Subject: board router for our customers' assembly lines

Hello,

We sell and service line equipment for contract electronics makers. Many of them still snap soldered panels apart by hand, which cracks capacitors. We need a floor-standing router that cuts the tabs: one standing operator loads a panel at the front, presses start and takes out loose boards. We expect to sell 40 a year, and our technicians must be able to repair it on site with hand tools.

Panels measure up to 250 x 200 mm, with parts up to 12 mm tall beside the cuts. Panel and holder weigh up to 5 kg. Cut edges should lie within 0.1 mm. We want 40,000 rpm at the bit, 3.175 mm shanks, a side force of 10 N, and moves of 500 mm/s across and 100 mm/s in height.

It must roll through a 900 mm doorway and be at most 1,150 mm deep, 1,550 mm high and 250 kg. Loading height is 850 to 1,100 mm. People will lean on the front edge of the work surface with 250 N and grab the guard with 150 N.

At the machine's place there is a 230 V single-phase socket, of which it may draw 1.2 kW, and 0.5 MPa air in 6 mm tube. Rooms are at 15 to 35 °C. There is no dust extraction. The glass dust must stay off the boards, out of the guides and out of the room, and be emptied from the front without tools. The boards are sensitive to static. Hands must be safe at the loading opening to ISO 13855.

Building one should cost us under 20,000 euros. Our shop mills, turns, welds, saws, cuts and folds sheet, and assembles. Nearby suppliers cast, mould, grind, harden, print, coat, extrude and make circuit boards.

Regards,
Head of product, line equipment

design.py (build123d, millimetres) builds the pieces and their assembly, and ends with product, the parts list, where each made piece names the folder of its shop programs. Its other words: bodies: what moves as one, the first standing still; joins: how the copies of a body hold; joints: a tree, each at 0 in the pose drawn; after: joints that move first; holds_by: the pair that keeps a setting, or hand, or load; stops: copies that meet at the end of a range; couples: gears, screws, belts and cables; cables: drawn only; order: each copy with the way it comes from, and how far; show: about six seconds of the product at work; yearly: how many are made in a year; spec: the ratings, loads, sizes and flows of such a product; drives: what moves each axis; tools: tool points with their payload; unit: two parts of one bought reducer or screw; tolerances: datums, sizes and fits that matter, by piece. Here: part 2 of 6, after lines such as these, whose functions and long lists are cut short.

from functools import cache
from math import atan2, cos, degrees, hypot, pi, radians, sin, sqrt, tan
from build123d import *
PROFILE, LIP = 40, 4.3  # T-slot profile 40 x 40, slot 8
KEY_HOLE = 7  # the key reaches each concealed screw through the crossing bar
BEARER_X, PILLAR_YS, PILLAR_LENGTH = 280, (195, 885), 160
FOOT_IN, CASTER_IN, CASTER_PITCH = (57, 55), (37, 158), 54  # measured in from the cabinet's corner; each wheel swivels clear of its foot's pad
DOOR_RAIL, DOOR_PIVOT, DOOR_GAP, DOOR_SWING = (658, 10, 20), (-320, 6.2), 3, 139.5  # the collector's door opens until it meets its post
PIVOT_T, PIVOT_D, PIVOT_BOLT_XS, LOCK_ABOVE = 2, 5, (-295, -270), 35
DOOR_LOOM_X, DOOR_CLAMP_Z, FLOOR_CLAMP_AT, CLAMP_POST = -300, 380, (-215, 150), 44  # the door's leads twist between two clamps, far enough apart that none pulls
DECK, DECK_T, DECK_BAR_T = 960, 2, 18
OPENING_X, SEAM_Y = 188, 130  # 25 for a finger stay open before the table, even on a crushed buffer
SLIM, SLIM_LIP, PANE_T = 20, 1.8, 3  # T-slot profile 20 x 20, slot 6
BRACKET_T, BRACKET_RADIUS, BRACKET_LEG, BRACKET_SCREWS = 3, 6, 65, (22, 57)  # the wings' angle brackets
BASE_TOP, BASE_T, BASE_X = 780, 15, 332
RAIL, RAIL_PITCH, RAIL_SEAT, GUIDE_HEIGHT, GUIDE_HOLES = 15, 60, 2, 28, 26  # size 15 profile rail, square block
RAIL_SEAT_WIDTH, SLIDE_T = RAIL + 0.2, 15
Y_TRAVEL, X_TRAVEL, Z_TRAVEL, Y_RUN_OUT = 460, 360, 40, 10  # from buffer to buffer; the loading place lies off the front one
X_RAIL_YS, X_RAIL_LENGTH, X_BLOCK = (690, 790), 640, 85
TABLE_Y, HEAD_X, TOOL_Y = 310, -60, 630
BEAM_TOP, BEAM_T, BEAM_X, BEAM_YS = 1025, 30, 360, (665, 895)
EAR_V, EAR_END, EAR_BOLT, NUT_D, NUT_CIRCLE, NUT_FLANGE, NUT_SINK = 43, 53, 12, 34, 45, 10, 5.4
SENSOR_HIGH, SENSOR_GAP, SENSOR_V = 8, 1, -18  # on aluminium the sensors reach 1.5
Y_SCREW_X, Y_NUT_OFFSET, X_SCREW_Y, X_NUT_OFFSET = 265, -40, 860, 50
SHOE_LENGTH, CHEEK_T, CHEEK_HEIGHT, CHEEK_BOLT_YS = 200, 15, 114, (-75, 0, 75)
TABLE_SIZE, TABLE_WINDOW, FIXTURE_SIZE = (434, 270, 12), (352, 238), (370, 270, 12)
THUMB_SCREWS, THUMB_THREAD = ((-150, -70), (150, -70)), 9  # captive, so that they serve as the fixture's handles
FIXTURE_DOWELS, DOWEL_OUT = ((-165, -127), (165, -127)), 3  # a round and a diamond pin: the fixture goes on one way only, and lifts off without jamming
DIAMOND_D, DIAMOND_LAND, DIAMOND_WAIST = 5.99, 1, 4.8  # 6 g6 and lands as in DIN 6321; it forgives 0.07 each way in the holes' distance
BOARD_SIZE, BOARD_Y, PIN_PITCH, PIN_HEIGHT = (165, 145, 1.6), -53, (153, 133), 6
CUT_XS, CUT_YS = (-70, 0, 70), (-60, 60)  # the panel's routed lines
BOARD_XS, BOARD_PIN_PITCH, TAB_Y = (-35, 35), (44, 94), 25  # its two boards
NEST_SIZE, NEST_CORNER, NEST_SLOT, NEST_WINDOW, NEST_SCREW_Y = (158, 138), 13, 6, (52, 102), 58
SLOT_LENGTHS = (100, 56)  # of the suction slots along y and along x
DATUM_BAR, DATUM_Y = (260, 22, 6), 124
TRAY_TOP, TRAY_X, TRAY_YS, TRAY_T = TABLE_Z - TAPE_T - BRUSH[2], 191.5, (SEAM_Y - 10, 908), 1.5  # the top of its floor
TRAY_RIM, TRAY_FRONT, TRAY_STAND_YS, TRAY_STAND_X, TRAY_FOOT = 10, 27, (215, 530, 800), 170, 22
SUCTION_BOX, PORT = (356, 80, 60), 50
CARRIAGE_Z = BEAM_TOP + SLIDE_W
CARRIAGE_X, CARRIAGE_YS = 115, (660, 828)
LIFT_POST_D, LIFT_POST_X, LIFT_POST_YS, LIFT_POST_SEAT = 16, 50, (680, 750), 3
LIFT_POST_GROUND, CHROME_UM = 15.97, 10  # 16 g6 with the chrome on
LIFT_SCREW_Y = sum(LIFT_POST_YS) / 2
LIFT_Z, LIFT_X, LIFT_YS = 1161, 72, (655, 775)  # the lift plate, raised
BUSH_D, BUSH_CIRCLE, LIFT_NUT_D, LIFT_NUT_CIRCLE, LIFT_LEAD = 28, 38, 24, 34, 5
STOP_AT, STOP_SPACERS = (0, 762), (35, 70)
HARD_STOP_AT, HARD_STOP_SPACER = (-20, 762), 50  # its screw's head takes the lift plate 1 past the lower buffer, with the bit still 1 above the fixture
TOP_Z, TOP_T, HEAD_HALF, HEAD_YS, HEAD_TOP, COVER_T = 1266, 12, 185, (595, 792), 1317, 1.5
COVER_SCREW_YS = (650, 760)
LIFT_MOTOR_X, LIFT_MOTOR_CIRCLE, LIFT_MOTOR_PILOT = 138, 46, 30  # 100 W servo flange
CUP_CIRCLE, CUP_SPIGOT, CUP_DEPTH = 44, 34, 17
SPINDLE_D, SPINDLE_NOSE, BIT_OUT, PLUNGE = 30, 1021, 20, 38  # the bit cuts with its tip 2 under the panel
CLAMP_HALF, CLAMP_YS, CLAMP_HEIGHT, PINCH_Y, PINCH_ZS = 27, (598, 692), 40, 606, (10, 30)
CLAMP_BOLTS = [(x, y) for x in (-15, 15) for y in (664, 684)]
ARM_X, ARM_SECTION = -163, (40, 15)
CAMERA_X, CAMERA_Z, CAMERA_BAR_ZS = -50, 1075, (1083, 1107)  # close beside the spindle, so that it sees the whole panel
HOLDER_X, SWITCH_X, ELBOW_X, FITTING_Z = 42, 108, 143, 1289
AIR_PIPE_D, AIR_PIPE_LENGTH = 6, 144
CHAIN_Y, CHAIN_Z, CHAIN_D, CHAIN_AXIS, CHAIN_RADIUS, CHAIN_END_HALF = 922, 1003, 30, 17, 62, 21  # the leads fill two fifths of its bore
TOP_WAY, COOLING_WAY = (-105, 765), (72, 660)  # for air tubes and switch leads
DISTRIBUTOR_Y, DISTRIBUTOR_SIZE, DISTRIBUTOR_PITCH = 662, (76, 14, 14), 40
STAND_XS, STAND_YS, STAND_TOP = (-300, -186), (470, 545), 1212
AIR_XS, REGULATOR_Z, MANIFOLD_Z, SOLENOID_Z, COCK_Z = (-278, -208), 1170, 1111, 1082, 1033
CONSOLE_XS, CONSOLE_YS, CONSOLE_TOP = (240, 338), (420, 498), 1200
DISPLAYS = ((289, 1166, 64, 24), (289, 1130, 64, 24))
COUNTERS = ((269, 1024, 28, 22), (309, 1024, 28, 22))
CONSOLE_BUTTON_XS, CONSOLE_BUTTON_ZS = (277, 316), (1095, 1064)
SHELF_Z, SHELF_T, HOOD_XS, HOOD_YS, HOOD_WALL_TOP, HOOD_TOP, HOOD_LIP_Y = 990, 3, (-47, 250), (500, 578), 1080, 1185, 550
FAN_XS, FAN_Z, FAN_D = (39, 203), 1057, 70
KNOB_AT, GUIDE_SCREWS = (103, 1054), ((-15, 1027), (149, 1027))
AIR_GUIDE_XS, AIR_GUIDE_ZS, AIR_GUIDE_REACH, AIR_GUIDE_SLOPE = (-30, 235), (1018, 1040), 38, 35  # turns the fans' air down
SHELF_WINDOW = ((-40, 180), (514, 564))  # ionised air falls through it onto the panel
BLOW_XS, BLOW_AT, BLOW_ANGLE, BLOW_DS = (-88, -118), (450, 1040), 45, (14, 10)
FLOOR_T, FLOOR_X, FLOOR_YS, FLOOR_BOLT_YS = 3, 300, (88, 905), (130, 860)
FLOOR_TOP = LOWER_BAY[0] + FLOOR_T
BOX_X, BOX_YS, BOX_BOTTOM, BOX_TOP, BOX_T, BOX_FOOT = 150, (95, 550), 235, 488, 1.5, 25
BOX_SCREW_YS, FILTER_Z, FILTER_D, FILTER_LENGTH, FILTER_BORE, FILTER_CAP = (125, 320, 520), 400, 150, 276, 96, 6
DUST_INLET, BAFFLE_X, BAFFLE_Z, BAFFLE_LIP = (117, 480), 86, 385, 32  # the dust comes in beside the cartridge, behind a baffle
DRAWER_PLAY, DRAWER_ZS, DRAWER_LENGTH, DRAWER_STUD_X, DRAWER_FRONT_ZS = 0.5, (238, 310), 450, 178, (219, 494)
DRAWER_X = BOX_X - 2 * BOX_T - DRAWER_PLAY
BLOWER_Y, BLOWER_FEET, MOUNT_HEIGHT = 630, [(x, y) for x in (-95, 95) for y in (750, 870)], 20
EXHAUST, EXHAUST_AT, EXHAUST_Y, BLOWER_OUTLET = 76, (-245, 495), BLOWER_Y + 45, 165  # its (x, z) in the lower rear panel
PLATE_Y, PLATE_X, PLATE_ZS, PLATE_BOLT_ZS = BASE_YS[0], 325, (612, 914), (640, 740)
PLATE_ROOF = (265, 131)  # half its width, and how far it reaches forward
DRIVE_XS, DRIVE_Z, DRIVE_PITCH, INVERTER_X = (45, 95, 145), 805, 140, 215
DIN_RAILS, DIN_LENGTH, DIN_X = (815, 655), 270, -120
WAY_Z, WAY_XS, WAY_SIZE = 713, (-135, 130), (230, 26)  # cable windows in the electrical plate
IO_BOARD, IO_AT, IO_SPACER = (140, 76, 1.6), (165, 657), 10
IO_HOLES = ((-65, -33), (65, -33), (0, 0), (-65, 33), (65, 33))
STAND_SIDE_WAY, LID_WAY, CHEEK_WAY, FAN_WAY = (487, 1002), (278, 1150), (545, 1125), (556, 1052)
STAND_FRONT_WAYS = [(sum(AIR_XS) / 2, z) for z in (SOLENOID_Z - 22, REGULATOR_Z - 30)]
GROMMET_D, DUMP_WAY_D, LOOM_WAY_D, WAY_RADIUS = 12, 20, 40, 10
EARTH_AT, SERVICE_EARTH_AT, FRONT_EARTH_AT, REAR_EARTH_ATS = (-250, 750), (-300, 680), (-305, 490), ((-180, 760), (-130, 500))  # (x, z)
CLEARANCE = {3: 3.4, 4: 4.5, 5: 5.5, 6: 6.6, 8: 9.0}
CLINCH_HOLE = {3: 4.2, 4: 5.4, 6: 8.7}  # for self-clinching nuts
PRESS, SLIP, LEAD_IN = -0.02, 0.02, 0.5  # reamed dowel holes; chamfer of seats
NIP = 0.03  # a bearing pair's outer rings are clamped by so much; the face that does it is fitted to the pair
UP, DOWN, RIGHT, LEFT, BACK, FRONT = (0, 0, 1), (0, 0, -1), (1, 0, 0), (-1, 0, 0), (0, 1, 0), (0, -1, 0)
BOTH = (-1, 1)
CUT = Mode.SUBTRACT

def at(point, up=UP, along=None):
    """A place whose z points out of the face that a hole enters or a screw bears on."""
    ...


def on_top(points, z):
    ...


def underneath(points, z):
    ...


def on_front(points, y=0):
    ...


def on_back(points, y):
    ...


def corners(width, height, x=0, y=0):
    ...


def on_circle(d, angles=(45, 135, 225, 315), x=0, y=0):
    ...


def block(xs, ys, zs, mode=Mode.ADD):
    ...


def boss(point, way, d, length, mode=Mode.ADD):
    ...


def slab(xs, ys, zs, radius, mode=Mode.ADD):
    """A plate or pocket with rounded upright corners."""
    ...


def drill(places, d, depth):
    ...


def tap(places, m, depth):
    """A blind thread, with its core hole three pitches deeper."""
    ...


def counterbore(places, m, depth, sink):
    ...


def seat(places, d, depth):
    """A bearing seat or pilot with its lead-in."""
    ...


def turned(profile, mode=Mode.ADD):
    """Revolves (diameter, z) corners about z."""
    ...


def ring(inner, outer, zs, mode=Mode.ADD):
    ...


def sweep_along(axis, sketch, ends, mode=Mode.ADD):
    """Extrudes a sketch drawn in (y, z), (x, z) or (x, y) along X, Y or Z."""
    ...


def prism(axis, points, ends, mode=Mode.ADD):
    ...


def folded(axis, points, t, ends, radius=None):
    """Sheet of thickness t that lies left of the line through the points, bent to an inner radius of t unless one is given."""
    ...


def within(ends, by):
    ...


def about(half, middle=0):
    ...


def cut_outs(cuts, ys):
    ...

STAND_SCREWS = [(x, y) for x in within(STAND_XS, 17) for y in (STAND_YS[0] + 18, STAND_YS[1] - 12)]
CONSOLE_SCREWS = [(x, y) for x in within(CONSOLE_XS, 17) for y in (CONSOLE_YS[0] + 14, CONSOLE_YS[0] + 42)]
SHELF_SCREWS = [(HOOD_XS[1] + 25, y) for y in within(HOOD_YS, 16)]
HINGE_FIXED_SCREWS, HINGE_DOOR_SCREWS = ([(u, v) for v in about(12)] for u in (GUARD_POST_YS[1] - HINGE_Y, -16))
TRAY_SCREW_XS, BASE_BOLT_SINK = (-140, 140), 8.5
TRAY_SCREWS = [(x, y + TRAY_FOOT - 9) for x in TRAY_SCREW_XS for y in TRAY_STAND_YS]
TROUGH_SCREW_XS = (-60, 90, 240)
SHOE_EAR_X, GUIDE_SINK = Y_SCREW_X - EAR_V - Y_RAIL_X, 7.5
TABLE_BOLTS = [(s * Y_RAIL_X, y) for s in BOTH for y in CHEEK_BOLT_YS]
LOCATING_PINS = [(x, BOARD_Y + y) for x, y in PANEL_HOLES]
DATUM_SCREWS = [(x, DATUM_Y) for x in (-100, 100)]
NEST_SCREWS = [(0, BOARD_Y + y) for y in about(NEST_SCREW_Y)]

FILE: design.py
@cache
def make_cheek():
    """Drawn lying: x is the machine's y, y its height."""
    with BuildPart() as cheek:
        block(about(SHOE_LENGTH / 2), (0, CHEEK_HEIGHT), about(CHEEK_T / 2))
        slab(about(70), within((0, CHEEK_HEIGHT), 27), about(CHEEK_T / 2), 15, CUT)
        tap([at((x, y, 0), way) for x in CHEEK_BOLT_YS for y, way in ((0, FRONT), (CHEEK_HEIGHT, BACK))], 6, 17)
    return cheek.part


@cache
def make_table_frame():
    width, length, t = TABLE_SIZE
    with BuildPart() as table:
        slab(about(width / 2), about(length / 2), (0, t), 8)
        with BuildSketch() as window:
            Rectangle(*TABLE_WINDOW)
            with Locations(*[(x * 1.1, y) for x, y in THUMB_SCREWS]):
                Rectangle(56, 28, mode=CUT)
            fillet(window.vertices(), 8)
        extrude(amount=t, mode=CUT)
        counterbore(on_top(TABLE_BOLTS, t), 6, t, 6.5)
        drill(on_top(THUMB_SCREWS, t), 6, t)
        drill(on_top(FIXTURE_DOWELS, t), 6 + PRESS, t)
    return table.part


def suction_slots(width, t):
    with BuildSketch() as slots:
        with Locations(*[(x, BOARD_Y) for x in CUT_XS]):
            SlotOverall(SLOT_LENGTHS[0], width, rotation=90)
        with Locations(*[(x, BOARD_Y + y) for y in CUT_YS for x in BOARD_XS]):
            SlotOverall(SLOT_LENGTHS[1], width)
    extrude(slots.sketch, t, mode=CUT)


@cache
def make_fixture():
    """Dedicated to one panel: suction slots lie under its routed lines, and four pins each locate its frame and its boards."""
    width, length, t = FIXTURE_SIZE
    with BuildPart() as fixture:
        slab(about(width / 2), about(length / 2), (0, t), 8)
        suction_slots(12, t)
        drill(on_top([(x, BOARD_Y) for x in BOARD_XS], t), 12, t)
        drill(on_top(THUMB_SCREWS, t), 6, t)
        drill(underneath(THUMB_SCREWS, 0), CLEARANCE[6], THUMB_THREAD)
        drill(on_top(FIXTURE_DOWELS, t), 6 + SLIP, t)
        drill(on_top(LOCATING_PINS, t), 4 + PRESS, t)
        drill(on_top(DATUM_SCREWS, t), 4, t)
        drill(on_top(NEST_SCREWS, t), CLEARANCE[3], t)
    return fixture.part


@cache
def make_nest():
    """Bears the panel beside every tab, and leads the air through its routed lines. The windows suck the boards down."""
    with BuildPart() as nest:
        with BuildSketch() as outline:
            with Locations((0, BOARD_Y)):
                Rectangle(*NEST_SIZE)
            chamfer(outline.vertices(), NEST_CORNER)
            with Locations(*[(x, BOARD_Y) for x in BOARD_XS]):
                RectangleRounded(*NEST_WINDOW, 4, mode=CUT)
        extrude(amount=PIN_HEIGHT)
        suction_slots(NEST_SLOT, PIN_HEIGHT)
        drill(on_top(NEST_SCREWS, PIN_HEIGHT), 3, PIN_HEIGHT)
    return nest.part


PIN_PROFILE = [(3.2, -8), (4, -7.6), (4, 0), (7, 0), (7, PIN_HEIGHT), (2.9, PIN_HEIGHT), (2.9, PIN_HEIGHT + 2), (1.5, PIN_HEIGHT + 3.2)]


@cache
def make_locating_pin():
    with BuildPart() as pin:
        turned([(0, PIN_PROFILE[0][1]), *PIN_PROFILE, (0, PIN_PROFILE[-1][1])])
    return pin.part


@cache
def make_datum_bar():
    length, width, t = DATUM_BAR
    with BuildPart() as bar:
        block(about(length / 2), about(width / 2), (0, t))
        drill(on_top([(x, 0) for x, _ in DATUM_SCREWS], t), CLEARANCE[4], t)
    return bar.part


# ---------------------------------------------------------------- dust tray and suction box
SUCTION_FLANGE = 22
SUCTION_STUDS = [(x, y) for x in (-150, 0, 150) for y in about(SUCTION_BOX[1] / 2 + 12)]
GASKET_T, GASKET_GAP = 3, 2  # foam, and the gap that stop rings leave for it


@cache
def make_dust_tray():
    """A pan under the deck's whole opening; its slot is under the bit's line. The top of its floor is z = 0."""
    (front, rear), t = TRAY_YS, TRAY_T
    with BuildPart() as tray:
        folded("X", [(front, TRAY_FRONT), (front, -t), (rear, -t), (rear, TRAY_RIM)], t, about(TRAY_X - 2 * t))
        folded("Y", [(-TRAY_X, TRAY_RIM), (-TRAY_X, -t), (TRAY_X, -t), (TRAY_X, TRAY_RIM)], t, within(TRAY_YS, 2 * t))
        slab(about(170), about(12, TOOL_Y), (-t, 0), 8, CUT)
        drill(on_top([(x, TOOL_Y + y) for x, y in SUCTION_STUDS], 0), 4, t)  # flush-headed studs
    return tray.part


@cache
def make_tray_stand():
    """Welded under the tray; it stands on the base plate (z = 0)."""
    height = TRAY_TOP - TRAY_T - BASE_TOP
    with BuildPart() as stand:
        folded("X", [(TRAY_FOOT, height), (0, height), (0, 0), (TRAY_FOOT, 0)], TRAY_T, about(TRAY_STAND_X))
        drill(on_top([(x, TRAY_SCREWS[0][1] - TRAY_STAND_YS[0]) for x in TRAY_SCREW_XS], TRAY_T), CLINCH_HOLE[4], TRAY_T)
    return stand.part


@cache
def make_suction_box():
    """A channel whose flanges' top is z = 0."""
    length, width, depth = SUCTION_BOX
    y, t = width / 2, DECK_T
    with BuildPart() as box:
        folded("X", [(-y - SUCTION_FLANGE, -t), (-y, -t), (-y, -depth), (y, -depth), (y, -t), (y + SUCTION_FLANGE, -t)], t, about(length / 2 - t))
        drill([Pos(0, 0, t - depth)], PORT - 3, t)
        drill(on_top(SUCTION_STUDS, 0), CLEARANCE[4], t)
    return box.part


@cache
def make_suction_end():
    """Welded over an end of the channel."""
    _, width, depth = SUCTION_BOX
    half = [(width / 2 + SUCTION_FLANGE, 0), (width / 2 + SUCTION_FLANGE, -6), (width / 2 + 2, -12), (width / 2 + 2, -depth - 2)]
    with BuildPart() as end:
        prism("X", [*half, *[(-y, z) for y, z in half[::-1]]], about(DECK_T / 2))
    return end.part


@cache
def make_suction_gasket():
    length, width, _ = SUCTION_BOX
    with BuildPart() as gasket:
        slab(about(length / 2 + 4), about(width / 2 + SUCTION_FLANGE), (0, GASKET_T), 3)
        slab(about(length / 2 - 6), about(width / 2 - 4), (0, GASKET_T), 3, CUT)
        drill(on_top(SUCTION_STUDS, GASKET_T), 8.5, GASKET_T)
    return gasket.part


SPIGOT_LENGTH = 40


@cache
def make_spigot():
    with BuildPart() as spigot:
        ring(PORT - 3, PORT, (0, SPIGOT_LENGTH))  # takes a 50 mm hose
    return spigot.part


@cache
def make_exhaust_spigot():
    with BuildPart() as spigot:
        ring(EXHAUST - 3, EXHAUST, (0, SPIGOT_LENGTH))  # takes a 76 mm hose
    return spigot.part


# ---------------------------------------------------------------- head; x from the spindle's axis, y as in the machine
LIFT_POSTS = [(s * LIFT_POST_X, y) for s in BOTH for y in LIFT_POST_YS]
LIFT_POST_LENGTH = TOP_Z - CARRIAGE_Z - SLIDE_T + 2 * LIFT_POST_SEAT
CARRIAGE_SCREWS = [p for x in about(X_BLOCK) for y in X_RAIL_YS for p in corners(GUIDE_HOLES, GUIDE_HOLES, x, y)]
BUSH_SCREWS = [p for x, y in LIFT_POSTS for p in on_circle(BUSH_CIRCLE, x=x, y=y)]
LIFT_NUT_SCREWS = on_circle(LIFT_NUT_CIRCLE, (30, 150, 210, 330), y=LIFT_SCREW_Y)
CUP_SCREWS = on_circle(CUP_CIRCLE)
LIFT_MOTOR_SCREWS = on_circle(LIFT_MOTOR_CIRCLE, (45, 225))
ARM_Y = TOOL_Y - 14.5 - ARM_SECTION[1] / 2  # puts the camera on the bit's line
ARM_SCREW_XS = (-11, 11)
CHAIN_ARM_SCREWS = [(x, CARRIAGE_YS[1] - 17) for x in (-45, -20)]
DISTRIBUTOR_SCREWS = [(x, DISTRIBUTOR_Y) for x in about(DISTRIBUTOR_PITCH / 2)]
SENSOR_POST_SCREWS = [(x, 740) for x in (93, 107)]


@cache
def make_carriage():
    ear_y = X_SCREW_Y - EAR_V
    with BuildPart() as carriage:
        slab(about(CARRIAGE_X), CARRIAGE_YS, (0, SLIDE_T), 6)
        counterbore(on_top(CARRIAGE_SCREWS, SLIDE_T), 4, SLIDE_T, GUIDE_SINK)
        seat(on_top(LIFT_POSTS, SLIDE_T), LIFT_POST_D + SLIP, LIFT_POST_SEAT)
        counterbore(underneath(LIFT_POSTS, 0), 6, SLIDE_T, 6.5)
        drill(on_top([(x, ear_y) for x in about(EAR_BOLT, X_NUT_OFFSET)], SLIDE_T), 6, SLIDE_T)
        drill(on_top([(X_NUT_OFFSET, ear_y)], SLIDE_T), 5 + PRESS, 10)
        drill(on_top([STOP_AT, HARD_STOP_AT, *CHAIN_ARM_SCREWS, *SENSOR_POST_SCREWS], SLIDE_T), 4, SLIDE_T)
    return carriage.part


@cache
def make_lift_post():
    d, length = LIFT_POST_GROUND, LIFT_POST_LENGTH
    with BuildPart() as post:
        turned([(0, 0), (d - 1, 0), (d, 0.5), (d, length - 0.5), (d - 1, length), (0, length)])
        tap([Pos(0, 0, length), at((0, 0, 0), DOWN)], 6, 17)
    return post.part


@cache
def make_lift_plate():
    with BuildPart() as plate:
        slab(about(LIFT_X), LIFT_YS, (0, SLIDE_T), 6)
        seat(on_top(LIFT_POSTS, SLIDE_T), BUSH_D, SLIDE_T)  # flanged ball bushings, 16 mm
        seat([Pos(0, LIFT_SCREW_Y, SLIDE_T)], LIFT_NUT_D, SLIDE_T)
        drill(on_top(BUSH_SCREWS + LIFT_NUT_SCREWS, SLIDE_T), 4, SLIDE_T)
        drill(on_top(CLAMP_BOLTS, SLIDE_T), CLEARANCE[5], SLIDE_T)
        drill(on_top([(0, y) for _, y in CLAMP_BOLTS[:2]], SLIDE_T), 4 + SLIP, SLIDE_T)
    return plate.part


CLAMP_SLIT = 2


@cache
def make_spindle_clamp():
    with BuildPart() as clamp:
        slab(about(CLAMP_HALF), CLAMP_YS, (0, CLAMP_HEIGHT), 2)
        seat([Pos(0, TOOL_Y, CLAMP_HEIGHT)], SPINDLE_D, CLAMP_HEIGHT)
        tap(on_top(CLAMP_BOLTS, CLAMP_HEIGHT), 5, 13)
        drill(on_top([(0, y) for _, y in CLAMP_BOLTS[:2]], CLAMP_HEIGHT), 4 + PRESS, 10)
        pinch = [at((CLAMP_HALF, PINCH_Y, z), RIGHT) for z in PINCH_ZS]
        counterbore(pinch, 5, CLAMP_HALF, 12)
        drill(pinch, 5, 2 * CLAMP_HALF)
        block(about(CLAMP_SLIT / 2), (CLAMP_YS[0], TOOL_Y), (0, CLAMP_HEIGHT), CUT)
    return clamp.part


@cache
def make_top_plate():
    half = HEAD_HALF - COVER_T
    with BuildPart() as plate:
        slab(about(half), within(HEAD_YS, COVER_T + 0.5), (0, TOP_T), 4)
        seat(underneath(LIFT_POSTS, 0), LIFT_POST_D + SLIP, LIFT_POST_SEAT)
        drill(on_top(LIFT_POSTS, TOP_T), CLEARANCE[6], TOP_T)
        seat(underneath([(0, LIFT_SCREW_Y)], 0), CUP_SPIGOT, 3)
        drill([Pos(0, LIFT_SCREW_Y, TOP_T)], 22, TOP_T)
        drill(on_top([(x, LIFT_SCREW_Y + y) for x, y in CUP_SCREWS], TOP_T), CLEARANCE[4], TOP_T)
        with BuildSketch():  # the motor slides 1.5 each way to tension the belt
            with Locations((LIFT_MOTOR_X, LIFT_SCREW_Y)):
                SlotCenterToCenter(3, LIFT_MOTOR_PILOT + 0.1)
                with Locations(*LIFT_MOTOR_SCREWS):
                    SlotCenterToCenter(3, CLEARANCE[4])
        extrude(amount=TOP_T, mode=CUT)
        drill(on_top([STOP_AT], TOP_T), 4, TOP_T)
        drill(on_top([(ARM_X + x, ARM_Y) for x in ARM_SCREW_XS], TOP_T), CLEARANCE[5], TOP_T)
        drill(on_top([TOP_WAY, COOLING_WAY], TOP_T), 11, TOP_T)
        drill(on_top(DISTRIBUTOR_SCREWS, TOP_T), 3, TOP_T)
        tap([at((s * half, y, TOP_T / 2), (s, 0, 0)) for s in BOTH for y in COVER_SCREW_YS], 4, 9)
    return plate.part


CUP_PROFILE = [(20, -CUP_DEPTH), (35, -CUP_DEPTH), (36, LEAD_IN - CUP_DEPTH), (36, -8), (54, -8), (54, 0), (CUP_SPIGOT - 0.04, 0), (CUP_SPIGOT - 0.04, 2.3),
               (CUP_SPIGOT - 1.04, 2.8), (27, 2.8), (26, 2.3), (26, NIP - 13), (20, NIP - 13)]


@cache
def make_bearing_cup():
    """Holds the lift screw's pair of 7000 bearings against the top plate, whose underside is z = 0."""
    with BuildPart() as cup:
        turned(CUP_PROFILE)
        drill(on_top(CUP_SCREWS, 0), 4, 8)
    return cup.part


HOLDER_SCREW_ZS, SWITCH_Z = (FITTING_Z - 3, FITTING_Z + 11), FITTING_Z + 12
SILENCER_AT = (-168, 640)


@cache
def make_head_cover():
    """Covers the belt; z as in the machine, less TOP_Z."""
    (front, rear), top, t = HEAD_YS, HEAD_TOP - TOP_Z, COVER_T
    with BuildPart() as cover:
        folded("X", [(rear, -1), (rear, top), (front, top), (front, -1)], t, about(HEAD_HALF - 2 * t))
        folded("Y", [(HEAD_HALF, -1), (HEAD_HALF, top), (-HEAD_HALF, top), (-HEAD_HALF, -1)], t, within(HEAD_YS, 2 * t))
        drill([at((s * HEAD_HALF, y, TOP_T / 2), (s, 0, 0)) for s in BOTH for y in COVER_SCREW_YS], CLEARANCE[4], t)
        drill(on_front([(s * HOLDER_X + x, HOLDER_SCREW_ZS[0] - TOP_Z) for s in BOTH for x in about(7.5)], front), CLEARANCE[3], t)
        cut_outs([(s * SWITCH_X, SWITCH_Z - 2 - TOP_Z, 21, 18) for s in BOTH], (front, front + t))
        drill(on_front([(s * ELBOW_X, FITTING_Z - TOP_Z) for s in BOTH], front), 12.2, t)
        drill(on_top([SILENCER_AT], top), 12.2, t)
    return cover.part


HOLDER_SIZE, PIPE_OUT = (24, 16, 36), 9


@cache
def make_pipe_holder():
    """Its back is y = 0. The thread for the knob goes right through, for either hand."""
    width, depth, height = HOLDER_SIZE
    with BuildPart() as holder:
        block(about(width / 2), (-depth, 0), about(height / 2))
        drill([Pos(0, -PIPE_OUT, height / 2)], AIR_PIPE_D + 0.1, height)
        drill([at((width / 2, -PIPE_OUT, 10), RIGHT)], 4, width)
        tap(on_back([(x, HOLDER_SCREW_ZS[0] - FITTING_Z) for x in about(7.5)], 0), 3, 8)
    return holder.part


@cache
def make_air_pipe():
    with BuildPart() as pipe:
        turned([(AIR_PIPE_D - 2, 0), (AIR_PIPE_D, 0), (AIR_PIPE_D, -AIR_PIPE_LENGTH), (AIR_PIPE_D - 2, -AIR_PIPE_LENGTH)])
    return pipe.part


CAMERA_SCREW_XS, CAMERA_SCREW_Z = (-10, 10), sum(CAMERA_BAR_ZS) / 2 - CAMERA_Z


@cache
def make_camera_arm():
    width, t = ARM_SECTION
    bottom = CAMERA_BAR_ZS[1] - TOP_Z
    with BuildPart() as arm:
        block(about(width / 2), about(t / 2), (bottom, 0))
        tap(on_top([(x, 0) for x in ARM_SCREW_XS], 0) + underneath([(x, 0) for x in ARM_SCREW_XS], bottom), 5, 15)
    return arm.part


@cache
def make_camera_bar():
    """Reaches from under the arm toward the spindle; x and z as in the head."""
    width, t = ARM_SECTION
    with BuildPart() as bar:
        block((ARM_X - width / 2, CAMERA_X + 16), about(t / 2), CAMERA_BAR_ZS)
        drill(on_top([(ARM_X + x, 0) for x in ARM_SCREW_XS], CAMERA_BAR_ZS[1]), CLEARANCE[5], CAMERA_BAR_ZS[1] - CAMERA_BAR_ZS[0])
        drill(on_front([(CAMERA_X + x, CAMERA_Z + CAMERA_SCREW_Z) for x in CAMERA_SCREW_XS], -t / 2), CLEARANCE[3], t)
    return bar.part


SENSOR_POST_X = LIFT_X + SENSOR_GAP + SENSOR_HIGH - DECK_T
SENSOR_POST_SLIDE = 3  # in its slots, to set the sensors' gap
LIFT_SENSOR_ZS = (LIFT_Z + 30, LIFT_Z - Z_TRAVEL - 17)  # their screws; the lift plate's edge passes their tips


@cache
def make_sensor_post():
    foot = CARRIAGE_Z + SLIDE_T
    with BuildPart() as post:
        folded("Y", [(SENSOR_POST_X + 2, LIFT_SENSOR_ZS[0] + 10 - foot), (SENSOR_POST_X + 2, 0), (CARRIAGE_X, 0)], DECK_T, about(10, SENSOR_POST_SCREWS[0][1]))
        with BuildSketch():
            with Locations(*SENSOR_POST_SCREWS):
                SlotCenterToCenter(SENSOR_POST_SLIDE, CLEARANCE[4])
        extrude(amount=DECK_T, mode=CUT)
        drill([at((SENSOR_POST_X + 2, SENSOR_POST_SCREWS[0][1], z - foot), LEFT) for z in LIFT_SENSOR_ZS], CLINCH_HOLE[3], DECK_T)
    return post.part


CHAIN_TOP = CHAIN_Z + 2 * (CHAIN_RADIUS + CHAIN_AXIS)
CHAIN_END_X, CHAIN_SCREW_YS = CHAIN_ARM_SCREWS[1][0] - 12, about(CHAIN_END_HALF - 4, CHAIN_Y)


@cache
def make_chain_arm():
    """Reaches over the ball screw to the drag chain's moving end."""
    rise, ends = CHAIN_TOP - CARRIAGE_Z - SLIDE_T, within([x for x, _ in CHAIN_ARM_SCREWS], -8)
    with BuildPart() as arm:
        folded("X", [(CARRIAGE_YS[1] - 25, 0), (CARRIAGE_YS[1] - 1, 0), (CARRIAGE_YS[1] - 1, rise), (CHAIN_Y + CHAIN_END_HALF + 3, rise)], DECK_T, ends)
        drill(on_top(CHAIN_ARM_SCREWS, DECK_T), CLEARANCE[4], DECK_T)
        drill(on_top([(CHAIN_END_X, y) for y in CHAIN_SCREW_YS], rise + DECK_T), CLEARANCE[3], DECK_T)
    return arm.part


CHAIN_START_X = -40


@cache
def make_chain_trough():
    """On the beam's rear edge; its floor's top is z = 0."""
    rear, t, screw_z = BEAM_YS[1], DECK_T, BEAM_TOP - BEAM_T + 20 - CHAIN_Z
    with BuildPart() as trough:
        folded("X", [(rear, screw_z + 8), (rear, -t), (CHAIN_Y + CHAIN_END_HALF + 3, -t)], t, (TROUGH_SCREW_XS[0] - 30, TROUGH_SCREW_XS[-1] + 30))
        drill(on_back([(x, screw_z) for x in TROUGH_SCREW_XS], rear + t), CLEARANCE[4], t)
        drill(on_top([(CHAIN_START_X, y) for y in CHAIN_SCREW_YS], 0), CLEARANCE[3], t)
    return trough.part


# ---------------------------------------------------------------- air stand, control box and hood; z from the deck
SHELF_TOP = SHELF_Z + SHELF_T
SHELF_STAND_SCREWS = [(y, 1025) for y in (512, 534)]  # (y, z)
STAND_DEVICE_SCREWS = [(x + u, z) for x in AIR_XS for u in about(10) for z in (REGULATOR_Z, SOLENOID_Z)] + [(x, MANIFOLD_Z) for x in about(15, sum(AIR_XS) / 2)]
LID_SCREWS = [(CONSOLE_YS[1] - 12, z) for z in (DECK + 45, CONSOLE_TOP - 30)]  # (y, z)
HOLDER_FOOT_SCREWS = [(x, 524) for x in BLOW_XS]
IONISER_X, IONISER_SCREW_YS = -62, (509, 569)
ION_BAR_X, ION_BAR_Y, ION_BAR_PITCH = sum(HOOD_XS) / 2, 564, 200
ION_BAR_SCREWS = [(x, ION_BAR_Y) for x in about(ION_BAR_PITCH / 2, ION_BAR_X)]
FAN_SCREWS = [(x + u, FAN_Z) for x in FAN_XS for u in about(29)]


def footed_channel(xs, ys, height, screws):
    """A front with two sides, whose feet are turned in."""
    (left, right), (front, rear), t = xs, ys, DECK_T
    feet = (front + 2 * t, max(y for _, y in screws) + 8)
    folded("Z", [(left, rear), (left, front), (right, front), (right, rear)], t, (2 * t, height))
    folded("Y", [(left, 20), (left, 0), (left + 26, 0)], t, feet)
    folded("Y", [(right - 26, 0), (right, 0), (right, 20)], t, feet)
    drill(on_top(screws, t), CLINCH_HOLE[4], t)


@cache
def make_air_stand():
    with BuildPart() as stand:
        footed_channel(STAND_XS, STAND_YS, STAND_TOP - DECK, STAND_SCREWS)
        drill(on_front([(x, z - DECK) for x, z in STAND_DEVICE_SCREWS], STAND_YS[0]), CLEARANCE[4], DECK_T)
        drill(on_front([(x + 8, COCK_Z - DECK) for x in AIR_XS], STAND_YS[0]), 12.2, DECK_T)
        drill(on_front([(x, z - DECK) for x, z in STAND_FRONT_WAYS], STAND_YS[0]), GROMMET_D, DECK_T)
        drill([at((STAND_XS[1], y, z - DECK), RIGHT) for y, z in SHELF_STAND_SCREWS], CLINCH_HOLE[4], DECK_T)
        drill([at((STAND_XS[1], STAND_SIDE_WAY[0], STAND_SIDE_WAY[1] - DECK), RIGHT)], GROMMET_D, DECK_T)
    return stand.part


@cache
def make_control_box():
    with BuildPart() as box:
        footed_channel(CONSOLE_XS, CONSOLE_YS, CONSOLE_TOP - DECK, CONSOLE_SCREWS)
        cut_outs([(x, z - DECK, *size) for x, z, *size in DISPLAYS + COUNTERS], (CONSOLE_YS[0], CONSOLE_YS[0] + DECK_T))
        drill(on_front([(x, z - DECK) for x in CONSOLE_BUTTON_XS for z in CONSOLE_BUTTON_ZS], CONSOLE_YS[0]), 16.2, DECK_T)
        drill([at((x, y, z - DECK), (s, 0, 0)) for s, x in zip(BOTH, CONSOLE_XS) for y, z in LID_SCREWS], CLEARANCE[4], DECK_T)
    return box.part


@cache
def make_control_lid():
    (left, right), (front, rear), top, t = within(CONSOLE_XS, DECK_T), CONSOLE_YS, CONSOLE_TOP - DECK, DECK_T
    with BuildPart() as lid:
        folded("X", [(rear, 6), (rear, top), (front + t + 0.5, top)], t, (left + 2 * t, right - 2 * t))
        folded("Z", [(right, rear - 22), (right, rear), (left, rear), (left, rear - 22)], t, (6, top - 2 * t))
        drill([at((x, y, z - DECK), (s, 0, 0)) for s, x in zip(BOTH, (left, right)) for y, z in LID_SCREWS], CLINCH_HOLE[4], t)
        drill(on_back([(LID_WAY[0], LID_WAY[1] - DECK)], rear), GROMMET_D, t)
    return lid.part


@cache
def make_hood_shelf():
    """Spans the table from the air stand to the right deck cover."""
    z, leg = SHELF_Z - DECK, HOOD_XS[1] + SHELF_T
    with BuildPart() as shelf:
        folded("Y", [(STAND_XS[1], 1040 - DECK), (STAND_XS[1], z), (leg, z), (leg, 0), (leg + 32, 0)], SHELF_T, (HOOD_YS[0] + COVER_T, HOOD_YS[1]))
        drill(on_top(SHELF_SCREWS, SHELF_T), CLEARANCE[4], SHELF_T)
        drill([at((STAND_XS[1], y, h - DECK), LEFT) for y, h in SHELF_STAND_SCREWS], CLEARANCE[4], SHELF_T)
        drill(on_top([*HOLDER_FOOT_SCREWS, *[(IONISER_X, y) for y in IONISER_SCREW_YS]], z + SHELF_T), CLINCH_HOLE[4], SHELF_T)
        slab(*SHELF_WINDOW, (z, z + SHELF_T), 10, CUT)
    return shelf.part


@cache
def make_hood():
    """Back wall with two sloped cheeks and a lipped roof."""
    (left, right), (front, rear), t = HOOD_XS, HOOD_YS, COVER_T
    bottom, top, knee = SHELF_TOP - DECK, HOOD_TOP - DECK, HOOD_WALL_TOP - DECK
    with BuildPart() as hood:
        folded("Z", [(right, front + t), (right, rear), (left, rear), (left, front + t)], t, (bottom, top - 2 * t))
        prism("X", [(front, knee), (HOOD_LIP_Y, top), (front, top)], HOOD_XS, CUT)
        folded("X", [(rear, knee), (rear, top), (HOOD_LIP_Y, top), (HOOD_LIP_Y, top - 16)], t, within(HOOD_XS, 2 * t))
        drill(on_back([(x, FAN_Z - DECK) for x in FAN_XS], rear), 46, t)
        drill(on_back([(x, z - DECK) for x, z in FAN_SCREWS], rear), CLEARANCE[3], t)
        drill([at((x, y, z - DECK), way) for x, (y, z), way in ((right, CHEEK_WAY, RIGHT), (left, FAN_WAY, LEFT))], GROMMET_D, t)
        drill(on_top(ION_BAR_SCREWS, top), CLEARANCE[3], t)
    return hood.part

@cache
def make_hood_wall():
    (left, right), low, top = HOOD_XS, SHELF_Z - 4 - DECK, HOOD_WALL_TOP - DECK
    with BuildPart() as wall:
        prism("Y", [(left, low), (OPENING_X + 4, low), (OPENING_X + 4, 1), (right, 1), (right, top), (left, top)], (HOOD_YS[0], HOOD_YS[0] + COVER_T))
        drill(on_front([(KNOB_AT[0], KNOB_AT[1] - DECK)], HOOD_YS[0]), CLINCH_HOLE[6], COVER_T)
        drill(on_front([(x, z - DECK) for x, z in GUIDE_SCREWS], HOOD_YS[0]), CLEARANCE[4], COVER_T)
    return wall.part


@cache
def make_air_guide():
    """Behind the hood's wall (y = 0); z as in the machine."""
    bottom, knee = AIR_GUIDE_ZS
    with BuildPart() as guide:
        folded("X", [(AIR_GUIDE_REACH, knee + AIR_GUIDE_REACH * tan(radians(AIR_GUIDE_SLOPE))), (0, knee), (0, bottom)], COVER_T, AIR_GUIDE_XS)
        drill(on_front(GUIDE_SCREWS), CLINCH_HOLE[4], COVER_T)
    return guide.part


SLIDE_SIZE, SENSOR_BRACKET_ZS = (18, 10, 80), (-24, -40)


@cache
def make_sensor_slide():
    """Drawn lying, about the knob; its slot sets the panel sensor's height."""
    width, t, length = SLIDE_SIZE
    with BuildPart() as slide:
        slab(about(width / 2), (20 - length, 20), (0, t), 3)
        with BuildSketch():
            SlotCenterToCenter(16, CLEARANCE[6], rotation=90)
        extrude(amount=t, mode=CUT)
        drill(on_top([(0, y) for y in SENSOR_BRACKET_ZS], t), 4, t)
    return slide.part


PANEL_SENSOR_XS = (-50, -26)


@cache
def make_sensor_bracket():
    """About the knob; its back is y = 0."""
    with BuildPart() as bracket:
        folded("X", [(0, -50), (0, -12), (-24, -12)], DECK_T, (-75, -12))
        block((-14, 8), (-DECK_T, 0), (-50, -12 - 3 * DECK_T))
        drill(on_front([(0, z) for z in SENSOR_BRACKET_ZS], -DECK_T), CLEARANCE[4], DECK_T)
        drill(on_top([(x, -14) for x in PANEL_SENSOR_XS], -12), CLEARANCE[3], DECK_T)
    return bracket.part


BLOW_WAY = Vector(0, cos(radians(BLOW_ANGLE)), sin(radians(BLOW_ANGLE)))
BLOW_ACROSS = Vector(0, -BLOW_WAY.Z, BLOW_WAY.Y)
BLOW_ORIGIN, BLOW_HEAD = Vector(0, BLOW_AT[0], BLOW_AT[1] - SHELF_TOP), (12, 15)
BLOW_LENGTHS, BLOW_TIPS = (186, 145), (-26, -46)
NOZZLE_TURNS = (55, 20)  # down from level, about the pipes: toward the left and the right board, and away from the operator


@cache
def make_blow_holder():
    """Stands on the shelf (z = 0) and holds two pipes, to the left of the panel."""
    along, across = BLOW_HEAD
    head = [BLOW_ORIGIN + BLOW_WAY * a + BLOW_ACROSS * across for a in (along, -along)]
    drop = lambda p, z: (p.Y + (p.Z - z) * BLOW_WAY.Z / BLOW_WAY.Y, z)
    with BuildPart() as holder:
        prism("X", [(head[0].Y, head[0].Z), (head[1].Y, head[1].Z), drop(head[1], 0), (538, 0), (538, 10), drop(head[0], 10)], within(BLOW_XS[::-1], -11))
        fillet(holder.edges().filter_by(Axis.X).sort_by_distance((sum(BLOW_XS) / 2, *drop(head[0], 10)))[0], 10)
        for x, d in zip(BLOW_XS, BLOW_DS):
            drill([at(BLOW_ORIGIN + Vector(x, 0, 0) + BLOW_WAY * along, BLOW_WAY)], d + 0.5, 2 * along)
            drill([at(BLOW_ORIGIN + Vector(x, 0, 0) + BLOW_ACROSS * across, BLOW_ACROSS)], 5, across)
        drill(on_top(HOLDER_FOOT_SCREWS, 10), CLEARANCE[4], 10)
    return holder.part


def blow_pipe(k):
    turned([(BLOW_DS[k] - 3, 0), (BLOW_DS[k], 0), (BLOW_DS[k], BLOW_LENGTHS[k]), (BLOW_DS[k] - 3, BLOW_LENGTHS[k])])


@cache
def make_ion_pipe():
    with BuildPart() as pipe:
        blow_pipe(0)
    return pipe.part


@cache
def make_blow_pipe():
    with BuildPart() as pipe:
        blow_pipe(1)
    return pipe.part


# ---------------------------------------------------------------- dust collector; z from the top of its floor
FLOOR_BOLTS = [(s * BEARER_X, y) for s in BOTH for y in FLOOR_BOLT_YS]
PLINTH_X, PLINTH_HEIGHT = BOX_X + 4, BOX_BOTTOM - FLOOR_TOP
BOX_SCREWS = [(s * (PLINTH_X + BOX_FOOT / 2 + 2), y) for s in BOTH for y in BOX_SCREW_YS]
BOX_HEIGHT, FILTER_W = BOX_TOP - FLOOR_TOP, FILTER_Z - FLOOR_TOP
VACUUM_SWITCH = (-100, 480)
DRAWER_STUDS = [(s * DRAWER_STUD_X, z - FLOOR_TOP) for s in BOTH for z in within(DRAWER_FRONT_ZS, 35)]
DRAWER_Y = BOX_YS[0] - DECK_T - GASKET_GAP  # the drawer front's inner face
DRAWER_WINDOW = (about(DRAWER_X + 1), (PLINTH_HEIGHT, DRAWER_FRONT_ZS[1] - 16 - FLOOR_TOP))
YOKE_HEIGHT, ROD_LENGTH = 25, 280
HANDLE_PITCH, HANDLE_Z = 120, 330 - FLOOR_TOP


@cache
def make_collector_floor():
    with BuildPart() as floor:
        folded("X", [(FLOOR_YS[0], -FLOOR_T), (FLOOR_YS[1], -FLOOR_T), (FLOOR_YS[1], 18)], FLOOR_T, about(FLOOR_X))
        drill(on_top(FLOOR_BOLTS + BLOWER_FEET, 0), CLEARANCE[6], FLOOR_T)
        drill(on_top(BOX_SCREWS, 0), CLINCH_HOLE[4], FLOOR_T)
        drill(on_top([FLOOR_CLAMP_AT], 0), CLEARANCE[5], FLOOR_T)
    return floor.part


@cache
def make_filter_box():
    x, t = BOX_X, BOX_T
    with BuildPart() as box:
        folded("Y", [(x, PLINTH_HEIGHT), (x, BOX_HEIGHT), (-x, BOX_HEIGHT), (-x, PLINTH_HEIGHT)], t, BOX_YS)
        drill(on_top([DUST_INLET], BOX_HEIGHT), PORT - 3, t)
        drill(on_top([VACUUM_SWITCH], BOX_HEIGHT), 6.5, t)
        drill(on_top([(VACUUM_SWITCH[0] + u, VACUUM_SWITCH[1]) for u in about(26)], BOX_HEIGHT), CLINCH_HOLE[3], t)
    return box.part


@cache
def make_filter_floor():
    """The box is welded onto it; it lifts the drawer clear of the door's lower rail."""
    x, t = PLINTH_X, BOX_T
    with BuildPart() as floor:
        folded("Y", [(x + BOX_FOOT, t), (x, t), (x, PLINTH_HEIGHT), (-x, PLINTH_HEIGHT), (-x, t), (-x - BOX_FOOT, t)], t, BOX_YS)
        drill(on_top(BOX_SCREWS, t), CLEARANCE[4], t)
    return floor.part


@cache
def make_filter_wall():
    with BuildPart() as wall:
        block(about(BOX_X + 3), (0, DECK_T), (0, BOX_HEIGHT + 3))
        drill(on_front([(0, FILTER_W)]), PORT - 3, DECK_T)
    return wall.part


@cache
def make_filter_yoke():
    """Welded over the wall's outlet (z = 0); it centres the cartridge and carries its tie rod."""
    x = FILTER_BORE / 2 - 1.5 - DECK_T
    with BuildPart() as yoke:
        folded("Y", [(-x, 0), (-x, YOKE_HEIGHT), (x, YOKE_HEIGHT), (x, 0)], DECK_T, about(10))
        drill([Pos(0, 0, YOKE_HEIGHT + DECK_T)], CLEARANCE[6], DECK_T)
    return yoke.part


@cache
def make_baffle():
    """Welded under the box's roof (z = 0). It shields the pleats, and its lip throws the chips against the box's side."""
    knee = BAFFLE_Z - BOX_TOP
    with BuildPart() as baffle:
        folded("Y", [(BAFFLE_X + BAFFLE_LIP, knee - BAFFLE_LIP), (BAFFLE_X, knee), (BAFFLE_X, 0), (BAFFLE_X - 20, 0)], BOX_T, about(60))
    return baffle.part


@cache
def make_filter_gasket():
    with BuildPart() as gasket:
        turned([(FILTER_BORE, 0), (FILTER_BORE + 30, 0), (FILTER_BORE + 30, GASKET_T), (FILTER_BORE, GASKET_T)])
    return gasket.part


@cache
def make_drawer_frame():
    with BuildPart() as frame:
        block(about(DRAWER_STUD_X + 16), (-DECK_T, 0), (0, BOX_HEIGHT + 3))
        block(DRAWER_WINDOW[0], (-DECK_T, 0), DRAWER_WINDOW[1], CUT)
        drill(on_back(DRAWER_STUDS, 0), 6, DECK_T)  # flush-headed studs
    return frame.part


@cache
def make_drawer_gasket():
    with BuildPart() as gasket:
        block(about(DRAWER_X + 16), (0, GASKET_T), within(DRAWER_WINDOW[1], -12))
        block(DRAWER_WINDOW[0], (0, GASKET_T), DRAWER_WINDOW[1], CUT)
    return gasket.part


@cache
def make_runner():
    """Its back (x = 0) is welded to the box's side. The drawer slides on its lower leg (z = 0); the upper one holds it down."""
    top = DRAWER_ZS[1] - DRAWER_ZS[0] + 1 + BOX_T
    with BuildPart() as runner:
        folded("Y", [(15, top), (0, top), (0, -BOX_T), (30, -BOX_T)], BOX_T, about(DRAWER_LENGTH / 2 - 3))
    return runner.part


@cache
def make_dust_drawer():
    """Its open end (y = 0) is welded to its front."""
    height, t = DRAWER_ZS[1] - DRAWER_ZS[0], BOX_T
    with BuildPart() as drawer:
        folded("Y", [(-DRAWER_X, height), (-DRAWER_X, 0), (DRAWER_X, 0), (DRAWER_X, height)], t, (0, DRAWER_LENGTH - 2 * t))
        folded("X", [(0, 0), (DRAWER_LENGTH, 0), (DRAWER_LENGTH, height)], t, about(DRAWER_X - 2 * t))
    return drawer.part


@cache
def make_drawer_front():
    """Its flanges keep it flat against the gasket."""
    bottom, top = (z - FLOOR_TOP for z in DRAWER_FRONT_ZS)
    with BuildPart() as front:
        folded("X", [(-15, bottom), (0, bottom), (0, top), (-15, top)], DECK_T, about(DRAWER_STUD_X + 16))
        drill(on_back(DRAWER_STUDS, 0), 8.5, DECK_T)
        drill(on_back([(x, HANDLE_Z) for x in about(HANDLE_PITCH / 2)], 0), CLEARANCE[5], DECK_T)
    return front.part


# ---------------------------------------------------------------- electrical plate
DRIVE_SCREWS = [(x, z) for x in (*DRIVE_XS, INVERTER_X) for z in about(DRIVE_PITCH / 2, DRIVE_Z + 4)]
IO_SCREWS = [(IO_AT[0] + u, IO_AT[1] + v) for u, v in IO_HOLES]
DIN_SCREWS = [(x, z) for z in DIN_RAILS for x in about(DIN_LENGTH / 2 - 10, DIN_X)]


@cache
def make_electrical_plate():
    """Its back is y = 0; its upper flange roofs all the devices, as far as the front rail."""
    (bottom, top), (half, reach) = PLATE_ZS, PLATE_ROOF
    with BuildPart() as plate:
        folded("X", [(-15, bottom), (0, bottom), (0, top - 2 * DECK_T)], DECK_T, about(PLATE_X))
        folded("X", [(0, top - 20), (0, top), (-reach, top)], DECK_T, about(half))
        drill(on_back([(s * BEARER_X, z) for s in BOTH for z in PLATE_BOLT_ZS], 0), CLEARANCE[6], DECK_T)
        drill(on_back([*DRIVE_SCREWS, *DIN_SCREWS], 0), CLINCH_HOLE[4], DECK_T)
        drill(on_back(IO_SCREWS, 0), CLINCH_HOLE[3], DECK_T)
        drill(on_back([EARTH_AT], 0), CLEARANCE[5], DECK_T)
        with BuildSketch() as ways:
            with Locations(*[(x, WAY_Z) for x in WAY_XS]):
                RectangleRounded(*WAY_SIZE, WAY_RADIUS)
        sweep_along("Y", ways.sketch, (-DECK_T, 0), CUT)
    return plate.part


@cache
def make_io_board():
    length, width, t = IO_BOARD
    with BuildPart() as board:
        block(about(length / 2), about(width / 2), (0, t))
        drill(on_top(IO_HOLES, t), 3.2, t)
    return board.part


# ---------------------------------------------------------------- bought: fasteners
def hexagon(across, zs, mode=Mode.ADD):
    with BuildSketch(Plane.XY.offset(zs[0])) as outline:
        RegularPolygon(across / 2, 6, major_radius=False)
    extrude(outline.sketch, zs[1] - zs[0], mode=mode)


@cache
def make_cap_screw(m, length):
    head, key = {3: (5.5, 2.5), 4: (7, 3), 5: (8.5, 4), 6: (10, 5), 8: (13, 6)}[m]
    with BuildPart() as screw:
        turned([(0, -length), (m, -length), (m, 0), (head, 0), (head, m), (0, m)])
        hexagon(key, (0.45 * m, m), CUT)
    return screw.part


@cache
def make_button_screw(m, length):
    head, key = {3: (5.7, 2), 4: (7.6, 2.5), 5: (9.5, 3), 6: (10.5, 4), 8: (14, 5)}[m]
    high = 0.55 * m
    with BuildPart() as screw:
        turned([(0, -length), (m, -length), (m, 0), (head, 0), (head, 0.25 * high), (1.3 * key, high), (0, high)])
        hexagon(key, (0.4 * high, high), CUT)
    return screw.part


@cache
def make_flanged_screw(m, length):
    with BuildPart() as screw:
        add(make_button_screw(m, length).moved(Pos(0, 0, 0.8)))
        turned([(0, -length), (m, -length), (m, 0), (9.4, 0), (9.4, 0.8), (0, 0.8)])
    return screw.part


CLINCH_NUTS, CLINCH_SHANK = {3: (6.3, 1.5), 4: (7.9, 2), 6: (11, 4)}, 0.9  # diameter and height of the body


@cache
def make_clinch_nut(m):
    d, high = CLINCH_NUTS[m]
    with BuildPart() as nut:
        turned([(m, -CLINCH_SHANK), (CLINCH_HOLE[m], -CLINCH_SHANK), (CLINCH_HOLE[m], 0), (d, 0), (d, high), (m, high)])
    return nut.part


@cache
def make_bearing_nut(m):
    with BuildPart() as nut:
        ring(m, m + 9, (0, 8))
        for s in BOTH:
            block((s * (m / 2 + 3.5), s * m), about(m), (2, 8), CUT)
        drill([at((0, (m + 9) / 2, 4.5), BACK)], 3, 2)  # its locking screw
    return nut.part


@cache
def make_stop_ring(m):
    with BuildPart() as spacer:
        ring(m + 0.3, 2 * m, (0, GASKET_GAP))
    return spacer.part


@cache
def make_set_screw(m, length):
    with BuildPart() as screw:
        boss((0, 0, 0), DOWN, m, length)
        hexagon(m / 2, (-0.4 * length, 0), CUT)
    return screw.part


@cache
def make_nut(m, across, high):
    with BuildPart() as nut:
        hexagon(across, (0, high))
        drill([Pos(0, 0, high)], m, high)
    return nut.part


@cache
def make_square_nut():
    """The lift motor's case keeps it from turning."""
    with BuildPart() as nut:
        block(about(3.5), about(3.5), (0, 3.2))
        drill([Pos(0, 0, 3.2)], 4, 3.2)
    return nut.part


@cache
def make_fixing_ring(m):
    with BuildPart() as nut:
        ring(m, m + 6, (0, 6))
    return nut.part


@cache
def make_wing_nut():
    with BuildPart() as nut:
        turned([(6, 0), (12, 0), (10, 7.8), (6, 7.8)])
        for s in BOTH:
            prism("Y", [(s * 4, 2.8), (s * 15, 11), (s * 15, 13.8), (s * 10, 15.6), (s * 4, 7.8)], about(1.2))
    return nut.part


@cache
def make_stud(m, length):
    with BuildPart() as stud:
        boss((0, 0, 0), UP, m, length)
    return stud.part


@cache
def make_rod(m, length):
    with BuildPart() as rod:
        boss((0, 0, 0), DOWN, m, length)
    return rod.part


@cache
def make_pivot_pin():
    with BuildPart() as pin:
        turned([(0, 0), (PIVOT_D, 0), (PIVOT_D, 9.5), (PIVOT_D - 1, 10), (0, 10)])
    return pin.part


@cache
def make_thrust_washer():
    with BuildPart() as washer:
        ring(5.3, 10, (0, DOOR_GAP - PIVOT_T))
    return washer.part


@cache
def make_weld_stud():
    with BuildPart() as stud:
        turned([(0, 0), (6.5, 0), (6.5, 0.8), (5, 0.8), (5, 10), (0, 10)])
    return stud.part


@cache
def make_washer():
    with BuildPart() as washer:
        ring(4.3, 9, (0, 0.8))
    return washer.part


@cache
def make_toothed_washer():
    with BuildPart() as washer:
        ring(5.3, 10, (0, 0.6))
        with PolarLocations(5, 10):
            Box(2.4, 0.8, 2, mode=CUT)
    return washer.part


LUG_LENGTH = 17


@cache
def make_earth_lug():
    with BuildPart() as lug:
        block((3, 10), about(2), (0, 0.8))
        ring(5.3, 10, (0, 0.8))
        boss((8, 0, 2.4), RIGHT, 4.6, LUG_LENGTH - 8)
    return lug.part


@cache
def make_grommet(d):
    """The wall's outer face is z = 0."""
    with BuildPart() as grommet:
        turned([(d - 3.5, 1.5), (d + 3, 1.5), (d + 4, 0), (d, 0), (d, -DECK_T), (d + 1.6, -DECK_T), (d - 1, -DECK_T - 2), (d - 3.5, -DECK_T - 2)])
    return grommet.part


@cache
def make_edging(width, height):
    """Grommet strip, laid round a window."""
    with BuildPart() as edging:
        for by, zs, mode in ((2, (0, 1.2), Mode.ADD), (0, (-DECK_T, 0), Mode.ADD), (0.8, (-DECK_T - 1.2, -DECK_T), Mode.ADD), (-1.2, (-DECK_T - 1.2, 1.2), CUT)):
            slab(about(width / 2 + by), about(height / 2 + by), zs, WAY_RADIUS + by, mode)
    return edging.part


@cache
def make_loom_hanger():
    """Hangs from z = 0; the loom runs along y."""
    drop = BASE_TOP - BASE_T - WAY_Z
    with BuildPart() as hanger:
        turned([(0, -drop), (8, -drop), (8, 0), (4, 0), (4, 8), (0, 8)])
        boss((0, -5, -drop), BACK, 24, 10)
        boss((0, -5, -drop), BACK, 19.5, 10, CUT)
    return hanger.part


@cache
def make_loom_clamp():
    """Stands on a sheet (z = 0); the loom runs along x."""
    with BuildPart() as clamp:
        boss((0, 0, 0), UP, 11, CLAMP_POST)
        boss((-5, 0, CLAMP_POST), RIGHT, 27, 10)
        boss((-6, 0, CLAMP_POST), RIGHT, 22.6, 12, CUT)
        drill([at((0, 0, 0), DOWN)], 5, 12)
        drill([at((0, 0, 0), DOWN)], 7, 1)
    return clamp.part


@cache
def make_cable_sleeve():
    with BuildPart() as sleeve:
        turned([(5.4, 1.5), (12, 1.5), (12, 0), (KEY_HOLE + 0.1, 0), (KEY_HOLE + 0.1, -PROFILE - 4), (5.4, -PROFILE - 4)])
    return sleeve.part


@cache
def make_dowel(d, length):
    with BuildPart() as dowel:
        turned([(0, 0), (0.8 * d, 0), (d, 0.1 * d), (d, length - 0.1 * d), (0.8 * d, length), (0, length)])
    return dowel.part


@cache
def make_diamond_pin():
    """Its head is relieved on either side along x."""
    head, land = (14 - DOWEL_OUT, 14), DIAMOND_LAND / 2
    with BuildPart() as pin:
        add(make_dowel(6, 14))
        ring(DIAMOND_D, 7, head, CUT)
        for s in BOTH:
            prism("Z", [(s * land, 3), (s * DIAMOND_WAIST / 2, 0), (s * land, -3), (s * 4, -3), (s * 4, 3)], head, CUT)
    return pin.part


# length, nose, width; depths of nose, shoulder, back and the slot's floor
SLOT_NUTS = {PROFILE: (22, 7.8, 14, 1.5, LIP, 9.5, 12.2), SLIM: (10, 5.8, 8.6, 0.5, SLIM_LIP, 4.4, 6.1)}


@cache
def make_slot_nut(size, m):
    """The profile's face is z = 0, and its slot runs along x. A sprung ball bears on the slot's floor and keeps the nut where it is put."""
    length, nose, width, top, lip, back, floor = SLOT_NUTS[size]
    half, ball = [(nose / 2, -top), (nose / 2, -lip), (width / 2, -lip), (width / 2, -back)], length / 8
    with BuildPart() as nut:
        prism("X", [*half, *[(-y, z) for y, z in half[::-1]]], about(length / 2))
        drill([Pos()], m, back)
        with Locations((0.36 * length, 0, ball - floor)):
            Sphere(ball)
    return nut.part


@cache
def make_spacer(m, length):
    with BuildPart() as spacer:
        hexagon(m + 3, (0, length))
        boss((0, 0, 0), DOWN, m, 2 * m)
        drill([Pos(0, 0, length)], m, 2.5 * m if m > 3 else 8)
    return spacer.part


def knurled(d, zs, flutes):
    with BuildSketch(Plane.XY.offset(zs[0])) as outline:
        Circle(d / 2)
        with PolarLocations(d * (0.5 + 0.4 / flutes), flutes):
            Circle(d / flutes, mode=CUT)
    extrude(outline.sketch, zs[1] - zs[0])


@cache
def make_knob(m, length, d, neck, high, flutes):
    with BuildPart() as knob:
        turned([(0, -length), (m, -length), (m, 0), (2 * m, 0), (2 * m, neck), (0, neck)])
        knurled(d, (neck, high), flutes)
    return knob.part


@cache
def make_thumb_screw():
    """Its waist runs free in the fixture's short thread."""
    neck = -FIXTURE_SIZE[2] - 0.5
    with BuildPart() as screw:
        turned([(0, neck - THUMB_THREAD), (6, neck - THUMB_THREAD), (6, neck), (4.5, neck), (4.5, 0), (12, 0), (12, 15), (0, 15)])
        knurled(18, (15, 22), 18)
    return screw.part


# ---------------------------------------------------------------- bought: frame fittings
FOOT_LENGTH, CASTER_WHEEL, CASTER_TRAIL, CASTER_DROP, CASTER_SWIVEL = 185, 75, 29, 70, -30


@cache
def make_foot():
    with BuildPart() as foot:
        turned([(0, 0), (68, 0), (70, 2), (70, 9), (62, 15), (34, 21), (26, 28), (16, 28), (16, FOOT_LENGTH), (0, FOOT_LENGTH)])
    return foot.part


@cache
def make_caster():
    """Hangs from z = 0, swivelled from trailing toward +y."""
    with BuildPart() as legs:
        for s in BOTH:
            prism("X", [(-16, -17), (18, -17), (CASTER_TRAIL + 10, 6 - CASTER_DROP), (CASTER_TRAIL + 8, -9 - CASTER_DROP), (CASTER_TRAIL - 8, -9 - CASTER_DROP)], sorted((s * 14, s * 17)))
        boss((-21, CASTER_TRAIL, -CASTER_DROP), RIGHT, 10, 42)
    with BuildPart() as fork:
        slab(about(35), about(35), (-3, 0), 6)
        drill(on_top(corners(CASTER_PITCH, CASTER_PITCH), 0), CLEARANCE[6], 3)
        turned([(0, -3), (44, -3), (52, -8), (52, -15), (46, -20), (0, -20)])
        add(legs.part, rotation=(0, 0, CASTER_SWIVEL))
    return fork.part


@cache
def make_caster_wheel():
    d = CASTER_WHEEL
    with BuildPart() as wheel:
        turned([(10.1, -13.5), (24, -13.5), (28, -9), (d - 24, -9), (d - 20, -13), (d - 6, -13), (d, -8), (d, 8), (d - 6, 13), (d - 20, 13), (d - 24, 9), (28, 9), (24, 13.5), (10.1, 13.5)])
    return wheel.part


@cache
def make_corner_bracket():
    """Fills the corner between a post (x = 0) and the bar above it (z = 0)."""
    with BuildPart() as bracket:
        prism("Y", [(0, 0), (28, 0), (28, -3), (3, -28), (0, -28)], about(9))
        block((3, 28), about(6), (-28, -3), CUT)
        drill([at((18, 0, 0)), at((0, 0, -18), LEFT)], CLEARANCE[4], 3)
    return bracket.part


HINGE_AXIS, LEAF_T = 7, 5


@cache
def make_hinge():
    """The post's face is z = 0, and the pin lies along y."""
    with BuildPart() as leaf:
        block((0, 22), about(20), (0, BRACKET_T))
        for s in BOTH:
            block((0, 3.8), (s * 10, s * 20), (0, HINGE_AXIS))
            boss((0, s * 10, HINGE_AXIS), (0, s, 0), 7.6, 10)
        boss((0, -10, HINGE_AXIS), BACK, 4, 20)
        drill(on_top(HINGE_FIXED_SCREWS, BRACKET_T), CLEARANCE[4], BRACKET_T)
    return leaf.part
